We keep older 150 mm wafer lines running for our customers, and we're tired of nursing other people's worn-out resist tracks. I want our own coater and developer track, built by us, installed by us and serviced by our field technicians: 40 a year. It takes wafers from open cassettes, primes, coats, bakes, chills and develops them, and puts them back with nobody touching them. It needs one coating station, two developing stations and eight thermal stations: five heated to 150 °C, one of them for the adhesion promoter, and three cooled. Spinning must reach 5,000 rpm within half a second. A station shouldn't wait empty while its finished wafer is carried off, and the longest run between stations should take under 3 s.

Wafers are SEMI M1, 150 by 0.675 mm. Four SEMI E1 cassettes stand with their wafers level: 25 slots at 4.76 mm, 178 mm wide, 6.35 mm H-bar. People load them by hand while the machine runs, no higher than 1.1 m, so safeguard distances follow ISO 13855. With its doors shut it gets 3.2 by 2.1 m of floor, base included, 2.4 m of height and 1,600 kg dry. Power is 200 V three-phase, 8 kW at most. A service pit below gives air at 5 bar, vacuum 0.8 bar below the room, cooling water at 2 bar, deionised water, nitrogen, developer, exhausts and drains. Open wafers need filtered air from above. A solvent spill must stay inside: 110% of the largest vessel. Technicians must be able to take out whatever catches the spun-off liquid, for cleaning, without opening the spinning drive.

Build cost should stay under 140,000 dollars. We have sheet metal, welding, machining and a clean assembly hall, plus suppliers for castings, mouldings, extrusions, printed parts, glass, plating, gears, circuit boards and motion components.

**Design reasoning**

## Eleven stations on 3.2 by 2.1 m

Eight thermal modules, each 300 mm wide, would need 2,400 mm in one row. That is 682 mm more than the 1,718 mm inside the process frame, and would stretch the machine from 2,873 to 3,555 mm. One stack of eight at 150 mm pitch would reach 990 + 1,200 = 2,190 mm, or 2,765 mm with a 575 mm hood. Three stacks of three, three and two fit both limits.

The spindles stand in front, 250 mm behind the cabinet's face, the stacks' plates at 1,150 mm, and a robot lane runs midway at 700 mm. The cassette indexer lies across the left end. In front of the cabinet its 1,400 mm length would block most of the 1,718 mm of doors and windows.

A fixed robot in the middle would have to reach √(602² + 450²) = 752 mm to the outer spindles. One that travels needs 450 mm, and its hands reach 460. It has two hands, 20 mm apart in height: one takes the finished wafer, the other sets down the next.

## Getting between wafers 4.76 mm apart

The transfer forks are 4.76 mm aluminium, with a seat 2.7 mm deep that catches a wafer up to 2.6 mm off centre. They can't enter a cassette. The indexer therefore has its own blade, 2.28 mm thick, which leaves (4.76 − 0.675 − 2.28)/2 = 0.9 mm above and below. Three pins then raise the wafer off the blade for a fork.

The cassettes rest 971 mm above the floor. The rails and drives of the indexer's travel and lift lie below the deck, so their wear dust starts below the wafers. Acetal guides 178.4 mm apart and a slot of 6.75 mm for the H-bar locate each cassette.

## What each axis needs

- **Travel:** about 35 kg moves. A geared servo gives 6 N m / 23.9 mm = 251 N; at the 240 N rating that is 6.9 m/s². The full 1,350 mm at 0.8 m/s takes about 1.8 s. Each end absorber must take ½ × 35 × 0.8² + 400 × 0.012 = 16 J, and is rated for 19.6 J.
- **Lift:** about 12 kg weighs 118 N, against a rated 400 N from a 20 × 10 ball screw. The 400 mm stroke covers 300 mm between tiers, the hands' 20 mm, and placing.
- **Turn:** a 5 kg head 0.52 m long has about 0.12 kg m², and the rotor, multiplied by 50², adds about as much again. Reaching 180°/s in 0.1 s takes 7.5 N m. The 50:1 strain wave unit is rated at 16 N m and the drive at 10. Its crossed roller bearing carries the head, and the hand cables pass through its bore.
- **Hands:** a 0.43 kg hand with its wafer needs about 2 N at 5 m/s². Its stepper and belt are set to 20 N, and 26 N at peak.
- **Indexer:** about 13.2 kg travels on 36 N, or 2.7 m/s². Its lift carries about 6.2 kg, 61 N, against 150 N. Its reach has the hands' drive.
- **Nozzle swing:** under 0.02 kg m² needs 0.2 N m to reach 60°/s in 0.1 s; it has 0.6.
- **Spindles:** wafer, chuck, shaft and rotor come to about 2.1 × 10⁻⁴ kg m². Reaching 5,000 rpm in 0.5 s takes 0.22 N m. The frameless servo gives 0.8 N m and runs to 6,000 rpm.

Sixteen other lifts have only two positions: cups, nozzle arms, plate pins, handover pins and the primer cover. Electric axes would add sixteen motors and drives to the fourteen already there, so the cost aim settles on air cylinders. At 5 bar a 20 mm bore pushes with 157 N.

## Catching what the spin throws off

Lowering the spindle to load it would put a slide under the fastest part. Instead the cup moves 40 mm. Down, its rim is 22 mm under the wafer. Up, its slope starts 9 mm below the wafer and its skirt stays 30 mm deep in the bowl.

A weir parts the exhausted inner ring from the drained gutter. Air at 0.3 m/s through the 165 mm opening is 6.4 l/s, or 8.9 m/s in two pipes of 21.4 mm bore. Bowls, cones and cups are polypropylene, 120 of each a year. Turning and milling them from stock needs no moulds. Chucks are turned acetal; nozzles and baths are PTFE.

## Hot plates beside cold plates

A hot plate is a 190 mm disc of 15.88 mm aluminium, about 1.2 kg. A 500 W foil heater warms it by 0.46 K/s before losses, so 150 °C takes roughly five minutes. Mica insulates it from below, and a 280 °C cut-out is screwed into the plate itself. Cool plates have a milled water channel, closed by a brazed cover. Each stack has a drip pan with a leak sensor. The priming plate gets a sealed cover, and air drawn in at the pin holes keeps promoter vapour in a purged and exhausted chamber.

## A frame that carries a straight robot

A 25 mm steel base plate of 2.4 by 1.4 m would weigh 660 kg, over 40% of the allowance. Welded steel tube does the work: three powder-coated frames, bolted together on eight feet. Tubes are sawn and, where screws go in, drilled in jigs; walls are mostly 4 mm, and 6.35 mm in the beams under the robots, spin units and stacks.

Two 50.8 mm tubes carry the robot's bed. Unpropped over 1,718 mm, each would sag 0.23 mm under half the moving robot. A prop near the middle leaves spans of about 835 mm and 0.026 mm, if the prop doesn't yield. Jack screws then level the ground 12.5 mm steel bed.

The covers and doors of cabinet and indexer are laser-cut stainless, bent where they need flanges. Raw cut edges on the large covers would cut hands, so their drawings must ask for them to be deburred and rounded. Robot plates are milled aluminium. Nothing is cast or moulded for us.

## People, solvent and air

Light curtains close the open sides of the cassette station. With a resolution of 14 mm and a 0.12 s stop, ISO 13855 asks 2,000 × 0.12 = 240 mm. The transfer robot's wafer stays 293 mm behind the side beam. The indexer comes nearer; its travel is limited to 60 N and its reach to 26 N. Its lift is stronger, so a smooth guard hangs under the head and leaves no shearing edge at the deck.

The largest solvent vessel holds 10 l. The coater's tray has 652 × 376 × 80 mm below its screw holes, 19.6 l, less 7.5 l taken up by the vessels: 12 l. Four fan filter units on foam gaskets blow down from the hood.

## Leads, assembly and service

Flat trailing bands with 7 mm pods roll on a radius of about 45 mm, 6.4 diameters. Fluoropolymer tubes rise through the decks to the nozzles. Cooling water runs in unbroken tubes between its valves and the modules.

The process and indexer frames are welded, coated and bolted up first. Then come trays and racks, the robot, spin units, stacks, indexer, hood and covers. The indexer robot, spin units and stacks are built on the bench and lowered in. The transfer robot goes in as travel axis, lift and turn drive, and its head is built up on those. To clean a bowl, a technician takes off cup, yoke, chuck and cone, frees the cone's two rinse tubes, undoes the pipe unions and lifts the bowl off two pins. On the coater, the holder of the edge-rinse needle overhangs the cup and comes off first. The spindle stays shut.

## Against the brief

- **Stations, wafers, cassettes:** met: one coater, two developers, five heated and three cooled plates, four cassettes.
- **5,000 rpm in 0.5 s:** met by calculation; seal drag is to be tested.
- **150 °C:** to be tested, with evenness across the wafer.
- **No empty wait:** met by the two hands. **Longest run under 3 s:** met by calculation, about 1.8 s of travel with hands drawn in, and turn and lift overlapping it.
- **Loading height:** met, 971 mm of 1,100. **Loading while it runs:** met in part. A hand in the curtains stops the two robots, while spinning and baking go on; how long a wafer may then wait on a hot plate has to be worked out.
- **Floor and height:** met, 2,873 × 1,890 mm with plinth and signal tower, 2,182 mm over the roof screws, within 3,200 × 2,100 and 2,400 mm.
- **Mass:** the budget is 1,375 kg and a sum over the pieces about 1,450 kg, against 1,600 kg allowed; to be weighed.
- **Power:** met: heaters 2.5, drives 3, fans 0.5 and controls 0.4 make 6.4 kVA, under the 8 kW.
- **Pit services:** met; pipes and drains run to the pit.
- **ISO 13855:** met for the transfer robot, 293 mm against 240, provided its stop is measured at no more than 0.12 s; missed for the indexer, which relies on limited force and its guard. That needs a measured risk assessment. Its blade comes within 11 mm of the side beam, so that curtain must move out by 240 − 11 = 229 mm, on a wider deck and hood, or further if the stop is measured at over 0.12 s; fixed windows must replace the curtains at front and rear. At 2,873 + 229 = 3,102 mm the machine still fits the floor, but loading is then from the side only, with a longer reach.
- **Filtered air:** particle count to be tested.
- **Spill:** met, 12 l against 11.
- **Bowls:** met, with tools.
- **Cost:** not costed; the pieces and hours have to be priced against the 140,000 dollars before release. Air cylinders, stock tube, and parts without moulds or castings serve it.

Weak spots still open: the blade is only 1.28 mm thick under the wafer, so its droop eats into the 0.9 mm; it has to be worked out, and slots must be taught with it loaded. The lift's brake acts through a belt; if that breaks, 12 kg drop, so this one can't stay. A spring brake must go on the ball screw itself, for well over 118 N × 10 mm / 2π = 0.19 N m; its room has to be worked out. While the lift runs this brake is open, and only the guards keep people clear of a drop. Steel clinch nuts in the stainless sheets may rust, so hardened stainless ones must replace them. Strength and life under load are still to be tested.

The model below has no brake on the ball screw yet, and still has its curtains at the deck's edge. What carries the wider deck and hood, the side beam and the windows has to be worked out. Brake, curtains and pricing hold up its release.

design.py (build123d, millimetres) builds the pieces and their assembly, and ends with product, the parts list, where each made piece names the folder of its shop programs. Its other words: bodies: what moves as one, the first standing still; joins: how the copies of a body hold; joints: a tree, each at 0 in the pose drawn; stops: copies that meet at the end of a range; couples: gears, screws, belts and cables; cables: drawn only; order: each copy with the way it comes from, and how far; show: about six seconds of the product at work; bends: pressed aside as the other moves; yearly: how many are made in a year; spec: the ratings, loads, sizes and flows of such a product; turn: leaves its place by turning; drives: what moves each axis; tools: tool points with their payload. Part 1 of 7:

FILE: design.py
"""Coater and developer track for 150 mm wafers: indexer, two-handed transfer robot, three spin units, eight thermal modules."""
import functools
import math
from collections import defaultdict, namedtuple
from contextlib import contextmanager

from build123d import *


def grid(us, vs):
    return [(u, v) for u in us for v in vs]


def square(du, dv, at=(0, 0)):
    return grid((at[0] - du / 2, at[0] + du / 2), (at[1] - dv / 2, at[1] + dv / 2))


def polar(radius, angle, at=(0, 0)):
    return at[0] + radius * math.cos(math.radians(angle)), at[1] + radius * math.sin(math.radians(angle))


def circle(d, count, first=0, at=(0, 0)):
    return [polar(d / 2, first + k * 360 / count, at) for k in range(count)]


def row(count, pitch, middle=0):
    return [middle + (k - (count - 1) / 2) * pitch for k in range(count)]


def middle(span):
    return (span[0] + span[1]) / 2


def size(span):
    return span[1] - span[0]


# Directions
UP, DOWN, LEFT, RIGHT, FRONT, REAR = (Vector(v) for v in ((0, 0, 1), (0, 0, -1), (-1, 0, 0), (1, 0, 0), (0, -1, 0), (0, 1, 0)))
CUT = Mode.SUBTRACT

# Materials and finishes
STEEL, SHEET_STEEL, STAINLESS, DOOR_STEEL = "mild steel S235", "steel DC01", "stainless steel 304", "stainless steel 430"
ALU, ALU_SHEET, ACETAL = "aluminium 6061-T6", "aluminium 5052-H32", "acetal (POM)"
DARK, IVORY, BRUSHED, ANODISED, WHITE = "#26271f paint", "#e9e6d2 paint", "stainless steel", "aluminium", "white plastic"

# Stock sheet by gauge, stock plate by its rounded thickness
G18, G16, G14, G11 = 1.21, 1.52, 1.9, 3.04
P5, P6, P8, P10, P13, P16, P19, P25 = 4.76, 6.35, 7.94, 9.53, 12.7, 15.88, 19.05, 25.4

# Screws: coarse pitch, ISO 273 medium hole, counterbore, ISO 4762 head and key, ISO 7380 key
PITCH = {3: 0.5, 4: 0.7, 5: 0.8, 6: 1, 8: 1.25, 20: 2.5}
CLEARANCE = {3: 3.4, 4: 4.5, 5: 5.5, 6: 6.6, 8: 9}
COUNTERBORE = {3: 6.5, 4: 8, 5: 10, 6: 11, 8: 15}
CAP_HEAD = {3: (5.5, 2.5), 4: (7, 3), 5: (8.5, 4), 6: (10, 5), 8: (13, 6)}
BUTTON_KEY = {3: 2, 4: 2.5, 5: 3, 6: 4}
IN_PLASTICS = (("Cap", 3, 20), ("Cap", 6, 16), ("Set", 4, 10))  # these touch plastics that a liquid thread lock would crack

# Nuts: shank, body and height of the self-clinching ones; pitch, flats and height of those behind panels
CLINCH = {3: (4.2, 6.3, 1.5), 4: (5.4, 7.9, 2), 6: (8.7, 11, 4)}
PANEL_NUT = {3: (0.5, 5.5, 2.4), 8: (0.75, 10, 2), 10: (1, 14, 3), 12: (0.75, 14, 2), 16: (1, 19, 2.5), 32: (1.5, 41, 7)}

# Profile rails and their blocks
Guide = namedtuple("Guide", "wide high pitch screw sink top gap block_w block_l along across thread")
GUIDE_20 = Guide(20, 17.5, 60, 5, 8.5, 30, 4.6, 44, 77.5, 36, 32, 5)
GUIDE_15 = Guide(15, 15, 60, 4, 5.3, 28, 4.3, 34, 61.4, 26, 26, 4)
GUIDE_MINI = Guide(15, 10, 40, 3, 4.5, 16, 4, 32, 42, 20, 25, 3)

# Toothed belts: pitch, width, thickness of the back, pitch line above the tooth tips, groove; hub length and flange of a pulley
Belt = namedtuple("Belt", "pitch wide back line groove hub flange")
HTD5 = Belt(5, 15, 1.7, 0.57, 3.1, 8, 1.5)
GT2 = Belt(2, 6, 0.7, 0.25, 1.1, 7, 1)
TAKE_UP, BELT_SQUEEZE = 2, 0.2  # each way at an idler or a motor, to tension its belt; under a clamp

# Motor flanges: side, hole spacing, screw, pilot and its height; thickness and hole where the screws pass through it
Flange = namedtuple("Flange", "side holes thread pilot boss thick hole")
SERVO_60 = Flange(60, 49.5, 5, 50, 3, 8, 5.5)
NEMA_23 = Flange(56.4, 47.1, 4, 38.1, 1.6, 5, 5.1)
NEMA_17 = Flange(42.3, 31, 3, 22, 2, 0, 0)

# Parallel keys to DIN 6885 A by shaft: side, and depth of the seat; their length, and their middle in a pulley
FEATHER, FEATHER_L, FEATHER_Z = {12: (4, 2.5), 14: (5, 3)}, 18, 7.5

# Dowel pins to ISO 2338 by diameter: length. Their holes are reamed this much under size to hold them, and over size to slip on
DOWEL, DOWEL_FIT = {3: 8, 5: 12}, 0.02

# Ball bearings to ISO 15: bore, outside, width, outside of the inner ring
Race = namedtuple("Race", "bore outside wide split")
B6002, B6004 = Race(15, 32, 9, 20.4), Race(20, 42, 12, 27)
N7, K5, G7 = 0.02, 0.01, 0.03  # interference of a pressed outer ring and inner ring; play of a bonded one
BUFFER = 10  # rubber end buffers, diameter and height
ABSORBER_COLLAR, ABSORBER_STROKE = 4, 12

# Frames and plinth
DEPTH, HEIGHT = 1400, 2180
BAYS = (608, 1123, 1296, 1811, 2326)  # coater, narrow bay, two developers
SEAMS = (BAYS[0], 952, *BAYS[2:])  # doors and windows
SPAN = BAYS[-1] - BAYS[0]
TUBE, POST, SLIM, FLAT, DEEP = 50.8, 57.15, 38.1, 25.4, 88.9  # stock tube sizes
WALL, HEAVY_WALL, TUBE_CORNER = 4, 6.35, 2  # walls that take an M4 and an M6 thread, and the radius inside
ENDS = (BAYS[0] - POST, BAYS[-1])
FRAME_Z, WAIST_Z, SILL_Z, HOOD_Z = 118, 785, 1113, 1605
WAIST_TOP = WAIST_Z + TUBE
BAND_Y, INNER_Y, REAR_Y = 4, 32, DEPTH - TUBE  # fronts of the rails behind the local panels, behind the doors, and at the rear
SPIN_BEAMS, STACK_BEAMS = (132, 365), (1020, 1284)
BED_BEARER_X = 1440
INDEXER_Z, INDEXER_WAIST, INDEXER_TOP, INDEXER_BED_Z, INDEXER_BEARERS = 90, 523, 958, 495, (125, 1297)
INDEXER_POSTS = (G16, ENDS[0] - TUBE)
INDEXER_SPAN = INDEXER_POSTS[1] - G16 - TUBE
FEET_X, INDEXER_FOOT_X, FEET_Y, BOSS_H = (646, 1296, 2288), 278, (INNER_Y + TUBE / 2, REAR_Y + TUBE / 2), 35
FLOOR_Y, FALL_Y, SERVICE_X = (385, 1335), 500, (1115, 1780, 2235)  # guard under the robot lane, and where hoses and supplies pass it
PLINTH_X, PLINTH_Y, TAPE = (25, 2770), (-330, 1560), 50

# Doors, local panels, sills and glazing
DOOR_T, PIVOT_IN, HINGE_GAP, DOOR_GAP = 20, 16, 3, 1
STRIKE = (60, 10)  # plate in a door's upper corner, for its catch and its switch
INDEXER_SEAMS = (P6, (P6 + ENDS[0]) / 2, ENDS[0])
DOOR_WINDOW, DOOR_WINDOW_Z, DOOR_SLOT, DOOR_SLOT_Z = 452, (178, 755), 276, (668, 750)
KICK_PLATES = ((612, 795), (1116, 1719), (1895, 2326))
PANEL_Z, PANEL_BORDER, PANEL_SCREW_Z = (810, 1053), 5, (822, 1041)
PANE_Z, PANE_T = (1124, 1603), 5
END_PANE_T, END_PANE_Z, END_SCREW_Z, END_SWITCH_Y = 8, SILL_Z - 46, (SILL_Z - 24, HOOD_Z - FLAT / 2 - 2), 230  # the end window laps the side rail
SILL_BUTTONS, SILL_BUTTON_Y = (32, 62, 92), 66
# fittings of the local panels: x from the panel's middle, z from the floor
PANEL_GAUGE, PANEL_DISPLAY = (-48, 1003), (36, 1005)
COATER_DISPLAY, COATER_KNOB, DEVELOPER_DISPLAY = (-54, 905), (-54, 862), (8, 968)
SPINNER_BUTTONS = [(36, 962)]
COATER_SPINNER_BUTTONS = [(36, 968), (36, 930)]
COATER_BUTTONS = [(42, 1012), (42, 990), (42, 968)]
DEVELOPER_BUTTONS = [(-10, 994), (22, 994), (50, 994)] + [(x, z) for x in (-38, -14, 16, 40) for z in (900, 874)]
RINSE_BUTTONS = [(-38, 995), (14, 995), (-38, 968)] + [(x, z) for x in (-38, 14) for z in (900, 874)]
GAUGE_CUT, DISPLAY_CUT = (26, 26), (48, 15)

# Indexer front and deck
APRON_Z, CONSOLE_Z, CONSOLE_PLATE_X, NOSE_Y = (524, 634), (636, 905), (82, 490), 55
BEZEL, BEZEL_AT, SCREEN, SCREEN_AT, BEZEL_POCKET = (328, 196), (282, 763), (217, 143), (-40, 15), 9
NUMBER_PAD, CURSOR_PAD, FUNCTION_PAD, KEY = (115, 44), (115, -44), (-40, -77), 10
STOP_BUTTON_X, DECK_BUTTON_Y, DECK_BUTTONS = 75, 110, (195, 232, 285, 322, 372, 409, 478, 515)
DECK_TOP, DECK_SLOT_X, DECK_SLOT_Y = INDEXER_TOP + G11, 168, (226, 1308)  # the slot's ends leave a finger's 25 to the indexer's head and slider, ISO 13854
CASSETTE_X, CASSETTE_Y = 88, (345, 615, 885, 1155)
CASSETTE_W, H_BAR, H_BAR_X, CASSETTE_PLAY = 178, 6.35, 22, 0.4  # SEMI E1 cassette for 150 mm, standing on its H-bar end
GUIDE_SECTION, H_BLOCK_SECTION = [(0, 0), (18, 0), (18, P13), (3, P13), (0, 5)], [(0, 0), (12, 0), (12, P6), (2, P6), (0, 3)]
CURTAIN, CURTAIN_Y, CURTAIN_END = 16, (170, 1390), 262  # bars of the light curtain round the cassette stages
CURTAIN_SLOTS, CURTAIN_SIDE_SLOTS, CURTAIN_SINK = row(3, 500), row(3, 500, 20), 3.5  # along a long bar, from its middle
ISOLATOR_AT = (130, 780)  # x and z in the rear cover
GUARD_X, GUARD_Y, GUARD_PANE_Z, GUARD_LATCH_Z = (266, 549), (160, 1345), (985, 1570), 1237

# Hood and signal tower
HOOD_X, HOOD_RIM = (-30, 2400), (22, 8, 20, 14)  # rim left, right, below, above
HOOD_L, HOOD_H = HOOD_X[1] - HOOD_X[0], HEIGHT - HOOD_Z
HOOD_FRAME_L, HOOD_FRAME_Y, HOOD_FRAME_Z = HOOD_L - 2 * G16, (G14 + PANE_T, DEPTH - G16), (G14, HOOD_H - G16)
FILTER_PITCH, FILTER = (HOOD_FRAME_L - SLIM) / 4, (560, 1170, 300)
GASKET_W, GASKET_T, GASKET_FITTED, FILTER_BEARERS = 14, 3, 2, FILTER[1] + 6 - SLIM  # a filter unit is sealed to joists and cross tubes all round
HOOD_PULLS, HOOD_PULL_Z, HOOD_LOCK = (516, 1500, 2350), 1802, (1298, 1652)
HOOD_SEAMS = (HOOD_X[0], ENDS[0], BAYS[0] + SPAN / 2, HOOD_X[1])
TOWER_AT, TOWER_D, TOWER_TIERS, POLE_D = (-78, 75), 50, (1873, 1970, 2031, 2096, 2157), 15.875

# Transfer robot; x and y are measured from its turn axis, z from the floor
LANE_Y = 700
TRAVEL = (820, 2170)
LIFT_STROKE, HAND_STROKE, TURN_RANGE = 400, 430, 300
ROBOT_X, ROBOT_LIFTED, ROBOT_TURNED = 1210, 10, 270
BED_X, BED_W, BED_Z, BED_T = (610, 2324), 320, 300, 12.5
BED_TOP = BED_Z + BED_T
BED_BEAMS = (-130, 130)
TRAVEL_RAIL, TRAVEL_GAUGE, TRAVEL_BLOCKS = 1590, 180, 140
TRAVEL_PULLEYS, TRAVEL_TEETH = (642, 2292), 30  # both stand clear of the carriage when it has driven an absorber home
BELT_DROP, ANCHOR_W = 16, 14  # from a carriage's underside to the middle of its belt; thickness of the belt's anchor
CARRIAGE_X, CARRIAGE_W = (-150, 90), 240
CARRIAGE_TOP = BED_TOP + GUIDE_20.top + P16
STOP_BLOCK, STOP_Y, STOP_Z = (P19, 44.45, 50.8), 55, 36
RISER_X, RISER_H, LIFT_BASE_W = (-138, 78), 44.45, 184
LIFT_BASE_TOP = CARRIAGE_TOP + RISER_H + P25
SCREW_X, SCREW_LEAD = -100, 10
LIFT_TEETH, LIFT_BELT_SPAN = (30, 20), 112.2  # a belt of 70 teeth
LIFT_MOTOR_X, LIFT_MOTOR_SINK, LIFT_BELT_DROP = SCREW_X + LIFT_BELT_SPAN, 17, 46
COLUMN_X, COLUMN_W, COLUMN_H, CAP_LIP = (-144.8, -94), 140, 557, 2
COLUMN_DOWELS, RAIL_SHOULDER = grid([-110], row(2, 82)), 3
LIFT_RAIL, LIFT_GAUGE, LIFT_BLOCKS = 550, 102, (32, 110)  # blocks above the mast's foot
MAST_X, MAST_W, MAST_D, MAST_WALL, MAST_H = COLUMN_X[1] + GUIDE_15.top, 127, 50.8, 9.525, 552
SADDLE_H, NUT_BRACKET_H, NUT_CIRCLE = 137, 40, 47
STAGE_FRONT, COVER_FRONT, DOG_RADIUS = 62, 68, 55
REDUCER_CIRCLE, OUTPUT_CIRCLE, INPUT_CIRCLE, OUTPUT_Z, INPUT_Z = 74, 40, 25.5, 20, -35.5  # hollow strain wave unit, size 17
TURN_STACK, TURN_CAN, TURN_LEAD_Z, SLEEVE_L, COLLAR_WEB = (-53, -43), -79, -59.5, 31, 3  # below the stage's top

# Heads of both robots; x points along the reach, z = 0 is the top of the head plate
HEAD_W, HEAD_END_H, HAND_RAIL_Y, HAND_BELT_Y, HAND_BELT_Z, HAND_TEETH = 150, 31.75, 55, 24, 12, 20
SLIDER_L, SLIDER_TOP, SLIDER_RISER = 44, 22, (80, 90)
HAND_BELT_BACK = HAND_BELT_Y + HAND_TEETH * GT2.pitch / (2 * math.pi) - GT2.line + GT2.back
FORK_Z, FORK_L, FORK_GAP, FORK_W = (38, 58), 245, 84, 124  # the hands reach 10 past the chucks and plates
WAFER, WAFER_T = 150, 0.675  # SEMI M1
FORK_T, WAFER_SEAT, WAFER_PLAY, LEAD_IN = P5, 2.7, 0.4, 2.4  # takes the largest wafer hot, 150.3, and catches it 2.6 off centre

# Trailing cable of each travel: a self-supporting flat band of six pods, the outer two with a support chain
POD_PITCH, POD, BAND_SCREWS, TROUGH_DROP, TROUGH_PAST, BRACKET_RISE = 8, 7, 62, 35, 50, 12  # it rolls on a radius of 45
Trough = namedtuple("Trough", "long wide side bed carriage")  # bed and carriage: from the axis to their edges
BAND_OUT = 82  # from the carriage's edge to the band's middle
BAND_STRAIGHT = 30  # from the middle of a clamp to the roll, when the carriage has driven an absorber home
TRAVEL_TROUGH = Trough(850, 84, 1, BED_W / 2, CARRIAGE_W / 2)
SADDLE_ON_COVER, SADDLE_ON_MAST, SADDLE_PITCH = (26, 105), (30, 270), 6  # these hold the lift's hanging loop

# Indexer robot; x and y from the middle of its head
INDEXER_X, INDEXER_TRAVEL, INDEXER_LIFT, INDEXER_REACH = 356, (340, 1190), 220, 280
INDEXER_Y, INDEXER_LIFTED = 480, 160
INDEXER_BED_X, INDEXER_RAIL, INDEXER_GAUGE, INDEXER_BLOCKS = (-125, 130), 1000, (-105, 45), 84
INDEXER_BELT_X, INDEXER_PULLEYS, INDEXER_TEETH, INDEXER_CARRIAGE = 88, (1305, 225), 20, 150
INDEXER_CARRIAGE_X = (-135, 125)
INDEXER_TROUGH = Trough(570, 134, -1, -INDEXER_BED_X[0], -INDEXER_CARRIAGE_X[0])
INDEXER_COLUMN_X, INDEXER_SCREW_X, INDEXER_LEAD, INDEXER_LIFT_BLOCKS, INDEXER_MAST_H = -107, -35, 5, (32, 96), 368
INDEXER_MAST_X, INDEXER_NUT_Z = INDEXER_COLUMN_X + GUIDE_15.top, (52, 76)
INDEXER_COLUMN_H = 2 * BUFFER + INDEXER_LIFT + INDEXER_LIFT_BLOCKS[1] + GUIDE_15.block_l / 2
BLADE_L, BLADE_Y, BLADE_W, SHELF_DROP, SHELF_POSTS = 131, 20, 76, 55, 94  # the blade is wider than the wafer's flat of 57.5
BLADE_T, BLADE_SEAT, BLADE_LEAD_IN = 2.28, 0.8, 0.6  # leaves 0.9 above and below between the wafers of a SEMI E1 cassette, pitch 4.76
HANDOVER, INDEXER_LEADS = (BLADE_L - INDEXER_REACH / 2, BLADE_Y), 52
INDEXER_SLOT = (INDEXER_TRAVEL[0] - ABSORBER_STROKE - INDEXER_LEADS - 12, INDEXER_TRAVEL[1] + ABSORBER_STROKE + 38)  # clears the lift motor and its lead in an overrun
INDEXER_HEAD_END, TOE_GUARD_H, TOE_GUARD_FLANGE = 14, 210, 19  # at the top of the lift, the toe guard still reaches 18 under the deck

# Spin units; x and y from the spindle, z from the top of the motor plate
SPIN_X, SPIN_Y = [(BAYS[k] + BAYS[k + 1]) / 2 for k in (0, 2, 3)], 250
UNIT_W, UNIT_Y, PILLAR_H, PILLARS = 500, (-118, 165), 141, [(x, y) for x in (-120, 110) for y in (-52, 95)]
TABLE_Z = WAIST_TOP + P8 + PILLAR_H + P13
DECK_H, DECK_POSTS = 60, [(-175, -100), (-175, 100), (116, -68), (85, 105)]
BARREL_D, BARREL_Z, BARREL_CIRCLE, FLANGE_CIRCLE, SPIN_STACK = 78, -84, 69, 92, (-58, -18)
SPIN_BEARINGS, SPIN_CAP_Z, VACUUM_CAP_Z, CHUCK_SEAT, CHUCK_TOP, CHUCK_D = (-94, 44), -104, -138, (100, 122), 132, 70
BOWL_D, BOWL_H, BOWL_FLOOR, BOWL_BORE, BOWL_CIRCLE = 220, 85, 12, 108, 120
AIR_RING, GUTTER, BOWL_WEIR = (116, 168), (174, 208), 52  # a weir parts the ring that is exhausted from the gutter that is drained
EXHAUST_AT, DRAIN_AT, EXHAUST_D, DRAIN_D, DRAIN_SOCKET, PIPE_END = (41, 58), (-41, 86), 25.4, 19.05, 7, -60
EXHAUSTS, DUCT_D, DUCT_FALL_Y, TRAP_DRAIN = [EXHAUST_AT, (71, 0)], 35, 522, (-36, -46)
CUP_SKIRT, CUP_SLOPE, CUP_TOP = (200, 206.5), (83, 106), 110  # raised, the skirt stays 30 deep in the bowl with a gap of 0.75, and the slope begins 9 under the wafer
CUP_OPENING, CUP_CIRCLE, CUP_CYLINDER_X, AIR_STROKE, TOOL_PLATE_Z = 165, 222, -160, 40, 88
NEEDLE_AT, NEEDLE_D, NEEDLE_WALL, NEEDLE_LEGS, NEEDLE_BENDS, NEEDLE_R = (200, -45), 1.6, 0.6, (62, 10), (30,), 8  # on the coater's arm, aimed outward from 8 above the wafer; 15 ml/min leave at 2 m/s
NEEDLE_SCREWS, GLAND_H, RINSE_SWING = grid((162, 176), [0]), 12, 10.9  # swung so far from the bath, the jet lands 2 inside the wafer's edge, and the resist nozzles are not over the wafer
JET_CIRCLE, CONE_UNDER, CONE_TOP, CONE_DAM = 84, 69, 102, 110
CONE_SKIRT, DRIP_EDGE, CONE_ROOF = (184, 190), 40, 64
BATH_H, BATH_WEIR, BATH_OVERFLOW = 101, 82, (0, -14.5)
ARM_L, ARM_PIVOT, ARM_PARKED, ARM_SWING, ARM_Z = 220, 30, 250, 70, 336  # angles from +x; heights from the base plate
SWING_TEETH, SWING_SPAN, SWING_CYLINDER_Y, SWING_BELT_Z, SWING_BEARINGS = 60, 58.6, -130, 76, (87.5, 131)
PIVOT_AT, NOZZLES = polar(ARM_L, ARM_PIVOT), [polar(ARM_L, angle, (-ARM_L, 0)) for angle in row(3, 3.4)]  # each swings over the wafer's centre
BATH_AT, BULKHEADS = polar(ARM_L, ARM_PARKED, PIVOT_AT), grid([230], row(4, 18, -29))
BASE_OPENING = 170, (-40, 100)
SEAL_HOLES = {29: [(41, 68), EXHAUSTS[1]], 22: [DRAIN_AT], 16: [(0, 59), (60, -24), (-55, 11)],
              8: [(0, 0), (76, -24), (-70, -8), (-60, -20), (-30, -28), (-76, 48), (-45, -30), (12, -34), *circle(FLANGE_CIRCLE, 2)]}  # hoses, pairs of leads, single leads
BOARD, BOARD_T, BOARD_HOLES, BOARD_AT, BOARD_POST = (100, 70), 1.6, (90, 60), (-190, 20), 12
BUS_PLUG, PANEL_PLUG, VALVE_PLUG, SENSOR_PLUG = (-28, -28), (-28, 28), (18, -28), (18, 28)

# Thermal modules; x and y from the plate's centre, z from the underside
STACKS = ((850, ("cool", "hot", "prime")), (1470, ("cool", "hot", "hot")), (2050, ("cool", "hot")))
PLATE_Y, TIER_Z, TIER_PITCH = 1150, 990, 150
MODULE_W, MODULE_Y, MODULE_H, WAFER_SLOT, BULKHEAD_Y = 300, (-130, 190), 145, (180, (104, 130)), 108
MODULE_LEADS, MODULE_EXHAUST = (-100, 40), (0, 115)  # x and z in the rear wall
FUME_X, FUME_Y = (215, 255), -150  # where the fume hoses of the second and third tier go down
WATER_ENTRIES, PRIMER_RISERS = grid((125, 105), [40]), (300, 335)  # x and z in a cool module's front wall; x of the promoter's feed and exhaust. All rise in the lane, with the racks' sheet between them and the control gear
PAN_Z, PAN_H, CONTROLLERS = 944, 40, ((-62, 872), (62, 872), (-62, 924))  # z from the floor; y from the middle of a cheek
PLATE_D, PLATE_POSTS, POST_H, HEATER_T, PAD_T, PROBE_AT = 190, 156, 76, 1.6, 3.2, (0, 48)
PLATE_TOP, CUTOUT_AT = G14 + POST_H + G11 + PAD_T + HEATER_T + P16, (-50, 20)
PRIMER_STROKE, PRIMER_GAP, PRIMER_ROOM, PRIMER_GROOVE, PRIMER_PORTS = 30, 0.4, 3.5, (168, 176), grid(row(2, 140), [0])
PRIMER_OPEN = PLATE_TOP + PRIMER_GAP + PRIMER_STROKE
PIN_CIRCLE, PIN_L, PIN_STROKE, PIN_ROD_Z, PIN_HOLE = 60, 50, 20, 46, 7
CHANNEL_R, CHANNEL_GAP, BAFFLE_CIRCLE = 62, 14, 178

# Chemical cabinet and racks; x and z in the front view
PARTITION_Y, RACK_Y, WALL_X = SPIN_BEAMS[1] + TUBE, STACK_BEAMS[0] + TUBE, ((612, 1294), (1298, 2322))
TRAYS, TRAY_Y, TRAY_Z, TRAY_H, TRAY_CORNER = ((612, 1268), (1324, 2322)), (36, PARTITION_Y), FRAME_Z + TUBE, (90, PAN_H), 4  # the coater's holds 12 l round all its vessels, more than 110% of the canister
OVERFLOW_AT, OVERFLOW_Z = (2180, 300), (-18, 30)  # the developer's overflows to the pit
CABINET_X, DIVIDER_PASSAGE, GAS_BUSHES, SWITCH_BUSH = (BAYS[0], BAYS[2] - TUBE / 2), (275, 615), [(150, 674), (330, 672)], (98, 766)  # walls of the solvent cabinet, and y and z of the ways through them
PASSAGE_D, SLEEVE_D, BUSH_D, LOW_Z, HIGH_Z, DAMPER_Z, DRAIN_Z = 50, 35, 12, 215, 735, 710, 675  # ways through racks and partitions
RACK_PASSAGES, UNIT_PASSAGE, CABINET_PASSAGES = (935, 1360, 1915, 760, 850), -85, ((1225, 560), (1780, 300), (1175, 470), (2235, 470))
EXTRACT_AT, EXTRACT_BACK = (690, 295), 57  # the solvent cabinet is exhausted just above its tray: 55 m3/h draw 0.6 m/s in at its gaps
STRIPS, STRIP_Y, STRIP_Z = ((640, 1234), (1330, 1800), (1840, 2310)), 88, 636
FLOW_PANEL_X, FLOW_PANEL_Y, FLOW_PANEL_Z, FLOW_NOTCH, FLOWMETERS = (1430, 1710), 120, (257, 515), (1490, 378), (1520, 1574, 1628, 1682)
HOSE_GUIDE_X, MAINS_INLET, FLOWMETER_SCREWS, FLOWMETER_PORTS = 2120, (112, 600), 54, 76
CASES = {  # wide, long, high of the units that are screwed on by two ears
    "Resist pump": (70, 190, 110), "Dispense valve": (36, 70, 60), "Valve manifold": (130, 60, 55), "Exhaust damper": (90, 110, 90), "Developer filter": (84, 230, 130),
    "Main controller": (300, 200, 170), "Servo drive": (50, 170, 150), "Stepper drive": (34, 118, 76), "Control supply": (115, 215, 50), "Motor supply": (115, 215, 50),
    "Main breaker": (75, 130, 80), "Contactor": (55, 85, 95), "Safety relay": (45, 100, 115), "Transformer": (240, 200, 160), "Heat controller": (48, 90, 48), "Lane fan": (80, 80, 25),
    "Branch breaker": (54, 82, 70), "Earth bar": (24, 120, 24), "Water valve": (40, 60, 55), "Vapour detector": (50, 70, 40),
    "Air manifold": (130, 60, 55), "Vent valve": (36, 50, 50)}
STRIP_FITTINGS = {
    "Solvent strip": [("Solvent flowmeter", grid((772, 808), [712])), ("Flowmeter", [(844, 712)]), ("Liquid gauge", [(700, 715)]), ("Pressure gauge", [(1060, 715)]), ("Speed valve", grid((1150, 1185, 1220), [715])),
                      ("Needle valve", grid([945], row(3, 35, 700)))],  # these three stand behind the doors' seam
    "Regulator strip": [("Regulator", grid((1366, 1525, 1716), [672])), ("Pressure gauge", grid((1476, 1628), [676])), ("Speed valve", grid((1525, 1608, 1640), [728]))],
    "Valve strip": [("Speed valve", grid((1872, 1908), (655, 690, 722)) + grid((2090, 2125, 2185, 2220, 2275), [712])), ("Needle valve", grid((2000, 2030), [712]))]}
EQUIPMENT = (
    ("Resist pump", "Coater partition", grid((700, 810, 920), [530])), ("Dispense valve", "Coater partition", grid((980, 1025, 1070), [600])),
    ("Valve manifold", "Coater partition", [(SPIN_X[0] + 176, 720)]), ("Exhaust damper", "Coater partition", [(SPIN_X[0] + EXHAUST_AT[0], DAMPER_Z)]),
    ("Dispense valve", "Developer partition", grid(row(3, 45, 1425) + row(3, 45, 1945), [600])), ("Valve manifold", "Developer partition", [(x + 176, 720) for x in SPIN_X[1:]]),
    ("Exhaust damper", "Developer partition", [(x + EXHAUST_AT[0], DAMPER_Z) for x in SPIN_X[1:]]), ("Developer filter", "Developer partition", [(2095, 375)]),
    ("Transformer", "Power rack", [(1100, 330)]), ("Main breaker", "Power rack", [(665, 330)]), ("Contactor", "Power rack", grid((745, 812), [330])), ("Safety relay", "Power rack", [(880, 330)]),
    ("Control supply", "Power rack", [(880, 600)]), ("Motor supply", "Power rack", [(1050, 600)]), ("Main controller", "Drive rack", [(2120, 330)]),
    ("Servo drive", "Drive rack", grid(row(6, 80, 1640), [330])), ("Stepper drive", "Drive rack", grid(row(8, 60, 1650), [570])), ("Air manifold", "Drive rack", grid((2040, 2200), [600])),
    ("Dispense valve", "Coater partition", grid((1115, 1160), [600])), ("Branch breaker", "Power rack", grid(row(3, 60, 725), [600])), ("Earth bar", "Power rack", [(935, 350)]),
    ("Dispense valve", "Coater partition", grid(row(3, 45, 1070), [470])), ("Dispense valve", "Developer partition", [(1680, 622)]), ("Air manifold", "Power rack", [(1200, 600)]),
    ("Vapour detector", "Coater partition", [(800, 320)]), ("Dispense valve", "Coater partition", [(1162, 706)]), ("Vent valve", "Coater partition", [(1207, 700)]),
    ("Vent valve", "Developer partition", [(1790, 600)]), ("Water valve", "Developer partition", grid(row(3, 45, SERVICE_X[2]) + [1840], [600])))
SOLVENT_VALVE, INLET_VALVE = "Dispense valve-16", "Water valve-4"  # these shut the solvent at its canister, and the deionised water where it comes in
VESSELS = (
    ("Leak sensor", 1000, 350), ("Leak sensor", 1850, 350), ("Primer bubbler", 1150, 330), ("Canister", 1162, 150), ("Canister", 1600, 300), ("Waste tank", 986, 160),
    ("Resist bottle", 672, 214), ("Resist bottle", 766, 170), ("Resist bottle", 860, 126))

# Cables and tubes
LEAD, MOTOR_LEAD, EARTH, AIR, PFA, HOSE = "black rubber", "#d8701c plastic", "#7fb52a plastic", "#3a6fb0 plastic", "#d9dccb plastic", "grey plastic"
DUCT_Y, RISER_Y, LANE_PITCH = (1266, 1294, 1322, 1336, 1308), 452, 8
HOOD_INLET, TOWER_OUTLET = (640, 1322), (110, TOWER_AT[1])

# Strokes at which a hand is over a chuck or a plate, and the blade under the wafers of a cassette
HAND_OUT = LANE_Y - SPIN_Y - FORK_L + HAND_STROKE / 2
BLADE_OUT = INDEXER_X - CASSETTE_X - BLADE_L + INDEXER_REACH / 2


# ---- Features that the pieces are built from; each works on the open BuildPart ----
def prism(corners, start, end, axis="Z", mode=Mode.ADD):
    """Extrudes an outline of (u, v) or (u, v, radius) corners along an axis."""
    plane = {"X": Plane.YZ.offset(start), "Y": Plane.XZ.offset(-start), "Z": Plane.XY.offset(start)}[axis]
    with BuildSketch() as outline:
        Polygon(*[c[:2] for c in corners], align=None)
        for u, v, radius in (c for c in corners if len(c) == 3 and c[2]):
            fillet(outline.vertices().sort_by_distance((u, v))[0], radius)
    add(extrude(plane * outline.sketch, end - start, dir={"X": RIGHT, "Y": REAR, "Z": UP}[axis], mode=Mode.PRIVATE), mode=mode)


def block(xs, ys, zs, radius=0, axis="Z", mode=Mode.ADD):
    """A box between limits (one number: that size, centred), with its edges along the axis rounded."""
    spans = dict(zip("XYZ", (sorted(s) if isinstance(s, tuple) else (-s / 2, s / 2) for s in (xs, ys, zs))))
    start, end = spans.pop(axis)
    (u0, u1), (v0, v1) = spans.values()
    prism([(u0, v0, radius), (u1, v0, radius), (u1, v1, radius), (u0, v1, radius)], start, end, axis, mode)


def rod(d, start, end, at=((0, 0),), axis="Z", mode=Mode.ADD):
    """Cylinders along an axis, one at each place."""
    low, length = min(start, end), abs(end - start)
    planes = [{"X": Plane((low, u, v), z_dir=RIGHT), "Y": Plane((u, low, v), z_dir=REAR), "Z": Plane((u, v, low))}[axis] for u, v in at]
    add([Solid.make_cylinder(d / 2, length, plane) for plane in planes], mode=mode)


def slots(d, start, end, at, angle=0, plane=Plane.XY):
    """Holes square to a plane, drawn out by the take-up."""
    with BuildSketch(plane.offset(start)) as outline:
        with Locations(*at):
            SlotCenterToCenter(2 * TAKE_UP, d, angle)
    add(extrude(outline.sketch, end - start, dir=plane.z_dir, mode=Mode.PRIVATE), mode=CUT)


def turned(*profile, mode=Mode.ADD):
    """Revolves an outline of (diameter, z) corners about Z."""
    with BuildSketch(Plane.XZ) as outline:
        Polygon(*[(d / 2, z) for d, z in profile], align=None)
    add(revolve(outline.sketch, Axis.Z, mode=Mode.PRIVATE), mode=mode)


def bend_radius(t):
    return 2 if t < 3 else 5


def folded(line, t, start, end, axis, radius=None):
    """Bent sheet: one face follows the line, and the metal lies to the left of it."""
    radius, points = radius or bend_radius(t), [Vector(p) for p in line]
    ways = [(b - a).normalized() for a, b in zip(points, points[1:])]
    near, far = [], []
    for point, before, after in zip(points, ways[:1] + ways, ways + ways[-1:]):
        turn, other = before.cross(after).Z, point + UP.cross(before + after) * (t / (1 + before.dot(after)))
        near.append((point.X, point.Y, turn and radius + t * (turn > 0)))
        far.append((other.X, other.Y, turn and radius + t * (turn < 0)))
    prism(near + far[::-1], start, end, axis)


def pan(wide, deep, high, t):
    """Sheet on z = 0 with four flanges folded up and relieved corners."""
    relief = bend_radius(t) + t + 1
    for across, along, axis in ((wide / 2, deep / 2, "Y"), (deep / 2, wide / 2, "X")):
        folded([(-across, high), (-across, 0), (across, 0), (across, high)], t, relief - along, along - relief, axis)


# ---- Shapes that several pieces share ----
def slab(xs, ys, zs, radius=0, axis="Z"):
    with BuildPart() as p:
        block(xs, ys, zs, radius, axis)
    return p.part


def ring(outside, bore, start, end):
    with BuildPart() as p:
        rod(outside, start, end)
        rod(bore, start, end, mode=CUT)
    return p.part


def spun(*profile):
    with BuildPart() as p:
        turned(*profile)
    return p.part


def rail_section(g, play=0):
    half = [(g.wide / 2, 0), (g.wide / 2, 0.45 * g.high), (0.38 * g.wide, 0.55 * g.high), (0.38 * g.wide, 0.68 * g.high), (g.wide / 2, 0.78 * g.high), (g.wide / 2, g.high + play)]
    return [(y + play, z) for y, z in half] + [(-y - play, z) for y, z in half[::-1]]


def guide_rail(g, length):
    with BuildPart() as p:
        prism(rail_section(g), -length / 2, length / 2, "X")
    return p.part


def guide_block(g):
    with BuildPart() as p:
        block(g.block_l, g.block_w - 1, (g.gap, g.top - 1))  # end caps
        block(round(0.66 * g.block_l), g.block_w, (g.gap, g.top))
        prism(rail_section(g, 0.03), -g.block_l, g.block_l, "X", CUT)
    return p.part


def motor_case(f, length, shaft):
    """Flange face on z = 0, body below it, encoder cap and socket at the far end."""
    with BuildPart() as p:
        block(f.side, f.side, (14 - length, 0))
        chamfer(p.edges().filter_by(Axis.Z), 3)
        rod(f.side - 6, -length, 14 - length)
        block(14, 10, (-length - 6, -length))
        rod(f.pilot - 0.04, 0, f.boss)
        rod(shaft + 0.06, -30, f.boss, mode=CUT)
        rod(f.side / 2 + 1, -24.05, -7.95, mode=CUT)
        if f.thick:  # room for the screws behind the flange
            with GridLocations(f.holes + 10, f.holes + 10, 2, 2):
                block(21, 21, (-length, -f.thick), 5, mode=CUT)
    return p.part


def feather(shaft, z, mode=Mode.ADD):
    """A round-ended key, or its seat, in the +x side of a shaft."""
    side, depth = FEATHER[shaft]
    with BuildSketch(Plane.YZ.offset(shaft / 2 - depth)) as outline:
        with Locations((0, z)):
            SlotOverall(FEATHER_L, side, 90)
    add(extrude(outline.sketch, side, dir=RIGHT, mode=Mode.PRIVATE), mode=mode)


def key_top(shaft):
    return shaft / 2 + FEATHER[shaft][0] - FEATHER[shaft][1]


def parallel_key(shaft):
    with BuildPart() as p:
        feather(shaft, FEATHER_Z)
    return p.part


def motor_shaft(f, shaft, length, key_z=None):
    with BuildPart() as p:
        rod(shaft, -29, length)
        rod(f.side / 2, -24, -8)
        if key_z:
            feather(shaft, key_z, CUT)
        else:
            block((shaft / 2 - 0.5, shaft), shaft, (f.boss + 2, length), mode=CUT)  # flat for the set screw
    return p.part


def tip_radius(belt, teeth):
    return teeth * belt.pitch / (2 * math.pi) - belt.line


def wheel_width(belt):
    return belt.wide + 1 + 2 * belt.flange


def toothed_wheel(belt, teeth):
    """Flanged teeth about z = 0."""
    tip, half = tip_radius(belt, teeth), wheel_width(belt) / 2
    rod(2 * tip, belt.flange - half, half - belt.flange)
    rod(belt.groove, -half, half, circle(2 * tip - belt.groove / 3, teeth), mode=CUT)
    for side in (-1, 1):
        rod(round(2 * tip + 4), side * half, side * (half - belt.flange))


def pulley(belt, teeth, bore, hub):
    with BuildPart() as p:
        toothed_wheel(belt, teeth)
        rod(hub, wheel_width(belt) / 2, wheel_width(belt) / 2 + belt.hub)
        Hole(bore / 2)
        if belt is HTD5:  # keyway
            block((0, key_top(bore) + 0.3), FEATHER[bore][0], 4 * belt.wide, mode=CUT)
    return p.part


def idler_wheel(belt, teeth, sleeve):
    with BuildPart() as p:
        toothed_wheel(belt, teeth)
        Hole(sleeve / 2 + 0.03)
    return p.part


def idler_sleeve(belt, sleeve, height):
    half = wheel_width(belt) / 2 + 0.05
    return spun((0, -height), (sleeve + 3, -height), (sleeve + 3, -half), (sleeve, -half), (sleeve, half), (sleeve + 3, half), (sleeve + 3, half + 1), (0, half + 1))


def eccentric_sleeve(sleeve, height):
    """Its screw stands off centre: turned by the hexagon, it tensions the belt."""
    with BuildPart() as p:
        add(idler_sleeve(HTD5, sleeve, height))
        hexagon(sleeve + 2, wheel_width(HTD5) / 2 + 1, wheel_width(HTD5) / 2 + 4)
    return p.part


def belt_loop(belt, teeth, far_teeth, span):
    """The back of a belt round a pulley at the origin and one at x = span; its teeth are left out"""
    with BuildPart() as p:
        for grow, mode in ((belt.back, Mode.ADD), (0, CUT)):
            near, far = tip_radius(belt, teeth) + grow, tip_radius(belt, far_teeth) + grow
            angle = math.degrees(math.acos((near - far) / span))
            with BuildSketch():
                with BuildLine():
                    first = ThreePointArc(polar(near, angle), (-near, 0), polar(near, -angle))
                    second = ThreePointArc(polar(far, -angle, (span, 0)), (span + far, 0), polar(far, angle, (span, 0)))
                    Line(first @ 1, second @ 0)
                    Line(second @ 1, first @ 0)
                make_face()
            extrude(amount=belt.wide / 2, both=True, mode=mode)
    return p.part


# ---- The list of pieces. Screw holes come from the fastenings further down, so that both sides of a joint share one pattern ----
PIECES, STUDS, HOLES, TAPPED = {}, {}, defaultdict(dict), defaultdict(list)
Tapped = namedtuple("Tapped", "at way d pitch thread drilled through")


def drilled(name, body):
    """Adds the piece's clearance holes, counterbores and tapped holes."""
    cutters = []
    for at, way, d, depth, pitch in HOLES[name].values():
        if not pitch:
            cutters.append(Solid.make_cylinder(d / 2, depth, Plane(at, z_dir=way)))
            continue
        exits = [(point - at).dot(way) for point, _ in body.find_intersection_points(Axis(at, way))]
        wall = min((e for e in exits if e > 0.6), default=math.inf)
        thread = math.ceil(depth + 1.5 * pitch)
        pilot = math.ceil(thread + 3 * pitch)
        through = wall < pilot + 0.3 * d + 1
        TAPPED[name].append(Tapped(at, way, d, pitch, wall if through else thread, wall if through else pilot, through))
        cutters.append(Solid.make_cylinder(d / 2, wall + 1.2 if through else thread, Plane(at, z_dir=way)))
        if not through:
            core = (d - pitch) / 2
            section = Face(Wire.make_polygon([(0, 0, thread), (core, 0, thread), (core, 0, pilot), (0, 0, pilot + 0.6 * core)]))
            cutters.append(Plane(at, z_dir=way) * Solid.revolve(section, 360, Axis.Z))
    with BuildPart() as p:
        add(body)
        if cutters:
            add(cutters, mode=CUT)
    return p.part


def piece(entry, stud=None):
    def listed(function):
        name = function.__name__[5:].replace("_", " ").capitalize()
        PIECES[name] = dict(entry) if "bought" in entry else {"folder": function.__name__[5:], **entry}
        if stud:
            STUDS[name] = stud

        @functools.cache
        @functools.wraps(function)
        def build():
            return drilled(name, function())
        build.piece = name
        return build
    return listed


def made(material, finish, **more):
    return piece({"material": material, "finish": finish, **more})


def bought(title, finish=None, material=None, grams=None, stud=None, **more):
    """stud: diameter, pitch and length of the thread by which it screws in, from its origin toward -z."""
    entry = {"bought": title, "finish": finish, "material": material, "grams": grams, **more}
    return piece({key: value for key, value in entry.items() if value}, stud)


# ---- Standard parts ----
def shank(d, length):
    return [(0, -length), (0.8 * d, -length), (d, 0.1 * d - length), (d, 0)]


def hexagon(flats, start, end, mode=Mode.ADD):
    prism(circle(flats / math.cos(math.pi / 6), 6), start, end, mode=mode)


def make_cap_screw(d, length):
    head, key = CAP_HEAD[d]
    with BuildPart() as p:
        turned(*shank(d, length), (head, 0), (head, 0.9 * d), (0.9 * head, d), (0, d))
        hexagon(key, 0.45 * d, d, CUT)
    return p.part


def make_button_screw(d, length):
    with BuildPart() as p:
        turned(*shank(d, length), (1.9 * d, 0), (1.9 * d, 0.1 * d), (1.6 * d, 0.3 * d), (0.85 * d, 0.55 * d), (0, 0.55 * d))
        hexagon(BUTTON_KEY[d], 0.2 * d, d, CUT)
    return p.part


def make_set_screw(d, length):
    with BuildPart() as p:
        turned(*shank(d, length), (0, 0))
        hexagon(d / 2, -d / 2, 0, CUT)
    return p.part


def make_clinch_nut(d):
    neck, body, high = CLINCH[d]
    return spun((d, -0.9), (neck, -0.9), (neck, 0), (body, 0), (body, high), (d, high))


def make_panel_nut(d):
    _, flats, high = PANEL_NUT[d]
    with BuildPart() as p:
        hexagon(flats, 0, high)
        Hole(d / 2)
    return p.part


@bought("ISO10511 M4")
def make_lock_nut():
    with BuildPart() as p:
        hexagon(7, 0, 3.2)
        turned((0, 3.2), (6.6, 3.2), (5.6, 5), (0, 5))
        Hole(2)
    return p.part


@bought("flanged lock nut DIN 6926 M5", BRUSHED, "stainless steel", 2, threads=[{"male": False, "d": 5, "pitch": 0.8, "from": [0, 0, 0], "to": [0, 0, 7]}])
def make_motor_nut():
    with BuildPart() as p:
        rod(11.8, 0, 1)
        hexagon(8, 1, 5.5)
        turned((0, 5.5), (7.5, 5.5), (6.4, 7), (0, 7))
        Hole(2.5)
    return p.part


def dowel_pin(d):
    return spun((0, 0), (0.8 * d, 0), (d, 0.1 * d), (d, DOWEL[d] - 0.1 * d), (0.8 * d, DOWEL[d]), (0, DOWEL[d]))


@bought("ISO2338 3x8")
def make_dowel_pin_3():
    return dowel_pin(3)


@bought("ISO2338 5x12")
def make_dowel_pin_5():
    return dowel_pin(5)


@bought("parallel key DIN 6885 A 4 x 4 x 18", "steel", "steel C45", 2)
def make_parallel_key_4():
    return parallel_key(12)


@bought("parallel key DIN 6885 A 5 x 5 x 18", "steel", "steel C45", 3)
def make_parallel_key_5():
    return parallel_key(14)


@bought("STUD M4x10")
def make_earth_stud():
    return spun((0, 0), (4, 0), (4, 9.6), (3.2, 10), (0, 10))


@bought("crimp ring terminal M4, bare, for an earth wire", "tin", "copper", 1)
def make_earth_terminal():
    with BuildPart() as p:
        rod(8.5, 0, 0.8)
        block((0, 8), 3.4, (0, 0.8))
        rod(5, 7, 14, [(0, 2.6)], "X")
        rod(4.3, 0, 0.8, mode=CUT)
    return p.part


@bought("BEARING 6002")
def make_bearing_6002_inner_ring():
    return ring(B6002.split, B6002.bore, 0, B6002.wide)


@bought("BEARING 6002")
def make_bearing_6002_outer_ring():
    return ring(B6002.outside, B6002.split + 0.1, 0, B6002.wide)


@bought("rubber buffer 10 x 10, stud M4 x 6", "black rubber", "rubber NR", 2, stud=(4, 0.7, 6))
def make_buffer():
    return spun(*shank(4, 6), (BUFFER, 0), (BUFFER, BUFFER - 1), (BUFFER - 2, BUFFER), (0, BUFFER))


@bought("hydraulic shock absorber M14 x 1.5, stroke 12, 19.6 J, with stop collar", "nickel", "steel", 70, stud=(14, 1.5, 62))
def make_shock_absorber():
    with BuildPart() as p:  # its plunger is drawn out, as one with the body
        rod(14, -62, 0)
        hexagon(17, 0, ABSORBER_COLLAR)
        rod(5, ABSORBER_COLLAR, ABSORBER_COLLAR + ABSORBER_STROKE)
    return p.part


@bought("optical home sensor (home switch), barrel M5 x 0.5, 24 V", "nickel", "stainless steel", 3, stud=(5, 0.5, 16))
def make_home_sensor():
    with BuildPart() as p:
        rod(5, -16, 3)  # its face stays behind a squashed buffer or an absorber's collar
        hexagon(7, 0, 2.5)
    return p.part


# ---- Frames: sawn tube, from its corner. Hidden members of one size share one pattern of holes ----
def tube(x, y, z, wall=WALL):
    """A hollow section with these outside sizes; the largest is its length."""
    length, axis = max(zip((x, y, z), "XYZ"))
    with BuildPart() as p:
        block((0, x), (0, y), (0, z), wall + TUBE_CORNER, axis)
        block(*[(0, s) if s == length else (wall, s - wall) for s in (x, y, z)], TUBE_CORNER, axis, CUT)
    return p.part


@made(STEEL, DARK)
def make_left_front_post():
    return tube(POST, DEEP, SILL_Z - INDEXER_Z, HEAVY_WALL)


@made(STEEL, DARK)
def make_right_front_post():
    return tube(POST, DEEP, SILL_Z - FRAME_Z, HEAVY_WALL)


@made(STEEL, DARK)
def make_left_corner_post():
    return tube(POST, POST, HOOD_Z - FLAT - SILL_Z)


@made(STEEL, DARK)
def make_right_corner_post():
    return tube(POST, POST, HOOD_Z - FLAT - SILL_Z)


@made(STEEL, DARK)
def make_rear_post():
    return tube(POST, POST, HOOD_Z - FRAME_Z, HEAVY_WALL)


@made(STEEL, DARK)
def make_side_rail():
    return tube(POST, DEPTH - POST - DEEP, POST)


@made(STEEL, DARK)
def make_top_side_rail():
    return tube(POST, DEPTH - POST - DEEP, FLAT)


@made(STEEL, DARK)
def make_long_beam():
    return tube(SPAN, TUBE, TUBE, HEAVY_WALL)


@made(STEEL, DARK)
def make_long_rail():
    return tube(SPAN, TUBE, TUBE)


@made(STEEL, DARK)
def make_sill_rail():
    return tube(SPAN, TUBE, DEEP)


@made(STEEL, DARK)
def make_window_bottom_rail():
    return tube(SPAN, SLIM, SLIM)


@made(STEEL, DARK)
def make_window_top_rail():
    return tube(SPAN, SLIM, FLAT)


@made(STEEL, DARK)
def make_rear_top_rail():
    return tube(SPAN, TUBE, FLAT)


@made(STEEL, DARK)
def make_bed_bearer():
    return tube(TUBE, STACK_BEAMS[0] - SPIN_BEAMS[1] - TUBE, TUBE)


@made(STEEL, DARK)
def make_bed_prop():
    return tube(TUBE, TUBE, BED_Z - FRAME_Z - 2 * TUBE)


@made(STEEL, DARK)
def make_stile():
    return tube(TUBE, TUBE, WAIST_Z - FRAME_Z - TUBE)


@made(STEEL, DARK)
def make_mullion():
    return tube(SLIM, SLIM, HOOD_Z - FLAT - SILL_Z - SLIM)


@made(STEEL, DARK)
def make_indexer_post():
    return tube(TUBE, TUBE, INDEXER_TOP - INDEXER_Z)


@made(STEEL, DARK)
def make_indexer_cross_rail():
    return tube(INDEXER_SPAN, TUBE, TUBE)


@made(STEEL, DARK)
def make_indexer_bed_bearer():
    return tube(INDEXER_SPAN, TUBE, TUBE, HEAVY_WALL)


@made(STEEL, DARK)
def make_indexer_side_rail():
    return tube(TUBE, REAR_Y - INNER_Y - TUBE, TUBE)


@made(STEEL, DARK)
def make_hood_long_tube():
    return tube(HOOD_FRAME_L, SLIM, SLIM)


@made(STEEL, DARK)
def make_hood_left_joist():
    return tube(SLIM, size(HOOD_FRAME_Y) - 2 * SLIM, SLIM, 5)  # takes the M5 screws of the signal tower


@made(STEEL, DARK)
def make_hood_joist():
    return tube(SLIM, size(HOOD_FRAME_Y) - 2 * SLIM, SLIM)


@made(STEEL, DARK)
def make_hood_cross_tube():
    return tube(FILTER_PITCH - SLIM, SLIM, SLIM, 2)  # parts the intake from the clean side under a filter unit's end


@made(STEEL, DARK)
def make_hood_post():
    return tube(SLIM, SLIM, size(HOOD_FRAME_Z) - 2 * SLIM)


@made(STEEL, DARK)
def make_post_cap():
    return slab((0, POST), (0, DEEP - PANE_T - 1), (0, G14), HEAVY_WALL + TUBE_CORNER)

@made(STEEL, DARK)
def make_door_sill():
    return slab((0, SPAN), (2, INNER_Y + TUBE), (-P6, 0), 2)


@made(STEEL, DARK)
def make_indexer_door_sill():
    return slab((INDEXER_SEAMS[0], ENDS[0]), (2, INNER_Y + TUBE), (-P6, 0), 2)


@made(STEEL, DARK)
def make_indexer_door_head():
    with BuildPart() as p:
        block((INDEXER_SEAMS[0] + 0.5, ENDS[0]), (2, INNER_Y - 0.5), (-P6, 0), 2)
        block((G16 + TUBE + 1, INDEXER_POSTS[1] - 1), (10, INNER_Y + TUBE - 10), (-P6, 0), 2)
    return p.part


@made(STEEL, DARK)
def make_indexer_edge_bar():
    return slab((0, P6), (INNER_Y - 31.75, INNER_Y), (0, INDEXER_TOP - 16 - INDEXER_Z))


@made(SHEET_STEEL, DARK)
def make_lane_floor():
    with BuildPart() as p:  # keeps hands from the belts and terminals, and lets the clean air out
        block(SPAN + POST, FLOOR_Y, (-G14, 0), 5)
        for wide, places in ((20, row(11, 40, 770)), (8, row(5, 40, 1200))):
            with Locations(*grid(row(6, 280), places)):
                block(255, wide, (-G14, 0), 3, mode=CUT)
    return p.part


@made(SHEET_STEEL, DARK)
def make_indexer_floor():
    with BuildPart() as p:
        block(INDEXER_SPAN + TUBE, REAR_Y - INNER_Y - TUBE - 8, (-G14, 0), 5)
        with GridLocations(0, 60, 1, 19):
            block(300, 20, (-G14, 0), 3, mode=CUT)
    return p.part


@made(SHEET_STEEL, DARK)
def make_cabinet_wall():
    """Closes a side of the solvent cabinet, up between the beams to its roof."""
    with BuildPart() as p:
        block((0, G16), (INNER_Y + 8, PARTITION_Y), (TRAY_Z, WAIST_Z - 1))
        for front, rear in zip((BAND_Y, SPIN_BEAMS[0]), SPIN_BEAMS):
            block((0, G16), (front + TUBE + 1, rear - 1), (TRAY_Z, WAIST_TOP))
    return p.part


@made(SHEET_STEEL, DARK)
def make_cabinet_roof():
    (left, right), front, rear, base = (BAYS[0], BAYS[2]), INNER_Y + 8, PARTITION_Y - 10, (SPIN_X[0] + UNIT_W / 2 + 1, SPIN_Y + UNIT_Y[0] - 1)
    with BuildPart() as p:  # covers what the coater's base plate leaves open
        prism([(left, front), (right, front, 3), (right, rear, 3), (base[0], rear, 3), (*base, 3), (left, base[1])], 0, G16)
    return p.part


@made(STEEL, DARK)
def make_foot_boss():
    return spun((0, -BOSS_H), (SLIM, -BOSS_H), (SLIM, 0), (0, 0))


def levelling_foot(height):
    return spun((0, 0), (80, 0), (80, 6), (44, 6), (30, 14), (20, 14), (20, height), (0, height))


@bought("bolt-down machine foot M20 x 74, base 80", "blackened steel", "steel", 480, threads=[{"male": True, "d": 20, "pitch": 2.5, "from": [0, 0, 14], "to": [0, 0, 88]}])
def make_foot():
    return levelling_foot(88)


@bought("bolt-down machine foot M20 x 46, base 80", "blackened steel", "steel", 410, threads=[{"male": True, "d": 20, "pitch": 2.5, "from": [0, 0, 14], "to": [0, 0, 60]}])
def make_indexer_foot():
    return levelling_foot(60)


@bought("ISO4035 M20")
def make_foot_nut():
    with BuildPart() as p:
        hexagon(30, 0, 10)
        turned((20, 0), (29, 0), (35, 1.9), (35, 8.1), (29, 10), (20, 10), mode=Mode.INTERSECT)
    return p.part


@made(ALU, ANODISED)
def make_foot_pad():
    return slab(90, 110, (0, P16), 4)


@made(STAINLESS, "#77786c paint")
def make_plinth():
    with BuildPart() as p:  # open to the service pit between the feet
        block(PLINTH_X, PLINTH_Y, (0, P5), 5)
        edges = (PLINTH_X[0] + 15, INDEXER_FOOT_X, *FEET_X, PLINTH_X[1] - 80)
        for left, right in zip(edges, edges[1:]):
            block((left + 50, right - 50), (-45, DEPTH + 20), (0, P5), 10, mode=CUT)
    return p.part


@bought("floor sealing tape, 50 wide, from the roll", "#d23c14 plastic", "PVC")
def make_floor_tape():
    with BuildPart() as p:  # laid along the front, and on round the corner
        block(PLINTH_X, (0, TAPE), (0, 0.5))
        block((PLINTH_X[1] - TAPE, PLINTH_X[1]), (0, size(PLINTH_Y)), (0, 0.5))
    return p.part


# ---- Doors and covers; doors lie on their face, about their middle ----
CABINET_Z, INDEXER_DOOR_Z = (FRAME_Z, WAIST_Z), (INDEXER_Z, INDEXER_WAIST - P6)


def door(wide, levels, opening=0, opening_z=None):
    with BuildPart() as p:
        pan(wide - HINGE_GAP - DOOR_GAP, size(levels) - 2 * DOOR_GAP, DOOR_T, G16)
        if opening:
            block(opening, tuple(z - middle(levels) for z in opening_z), (0, G16), 3, mode=CUT)
    return p.part


@made(DOOR_STEEL, BRUSHED)
def make_left_slotted_door():
    return door(SEAMS[1] - SEAMS[0], CABINET_Z, DOOR_SLOT, DOOR_SLOT_Z)


@made(DOOR_STEEL, BRUSHED)
def make_right_slotted_door():
    return door(SEAMS[2] - SEAMS[1], CABINET_Z, DOOR_SLOT, DOOR_SLOT_Z)


@made(DOOR_STEEL, BRUSHED)
def make_left_glazed_door():
    return door(SEAMS[3] - SEAMS[2], CABINET_Z, DOOR_WINDOW, DOOR_WINDOW_Z)


@made(DOOR_STEEL, BRUSHED)
def make_right_glazed_door():
    return door(SEAMS[4] - SEAMS[3], CABINET_Z, DOOR_WINDOW, DOOR_WINDOW_Z)


@made(DOOR_STEEL, BRUSHED)
def make_left_indexer_door():
    return door(INDEXER_SEAMS[1] - INDEXER_SEAMS[0], INDEXER_DOOR_Z)


@made(DOOR_STEEL, BRUSHED)
def make_right_indexer_door():
    return door(INDEXER_SEAMS[2] - INDEXER_SEAMS[1], INDEXER_DOOR_Z)


@made(DOOR_STEEL, BRUSHED)
def make_door_strike():
    return slab(STRIKE[0], (-G11, 0), (-STRIKE[1], 0))  # magnetic steel: it lies on the catch, 2 from the switch
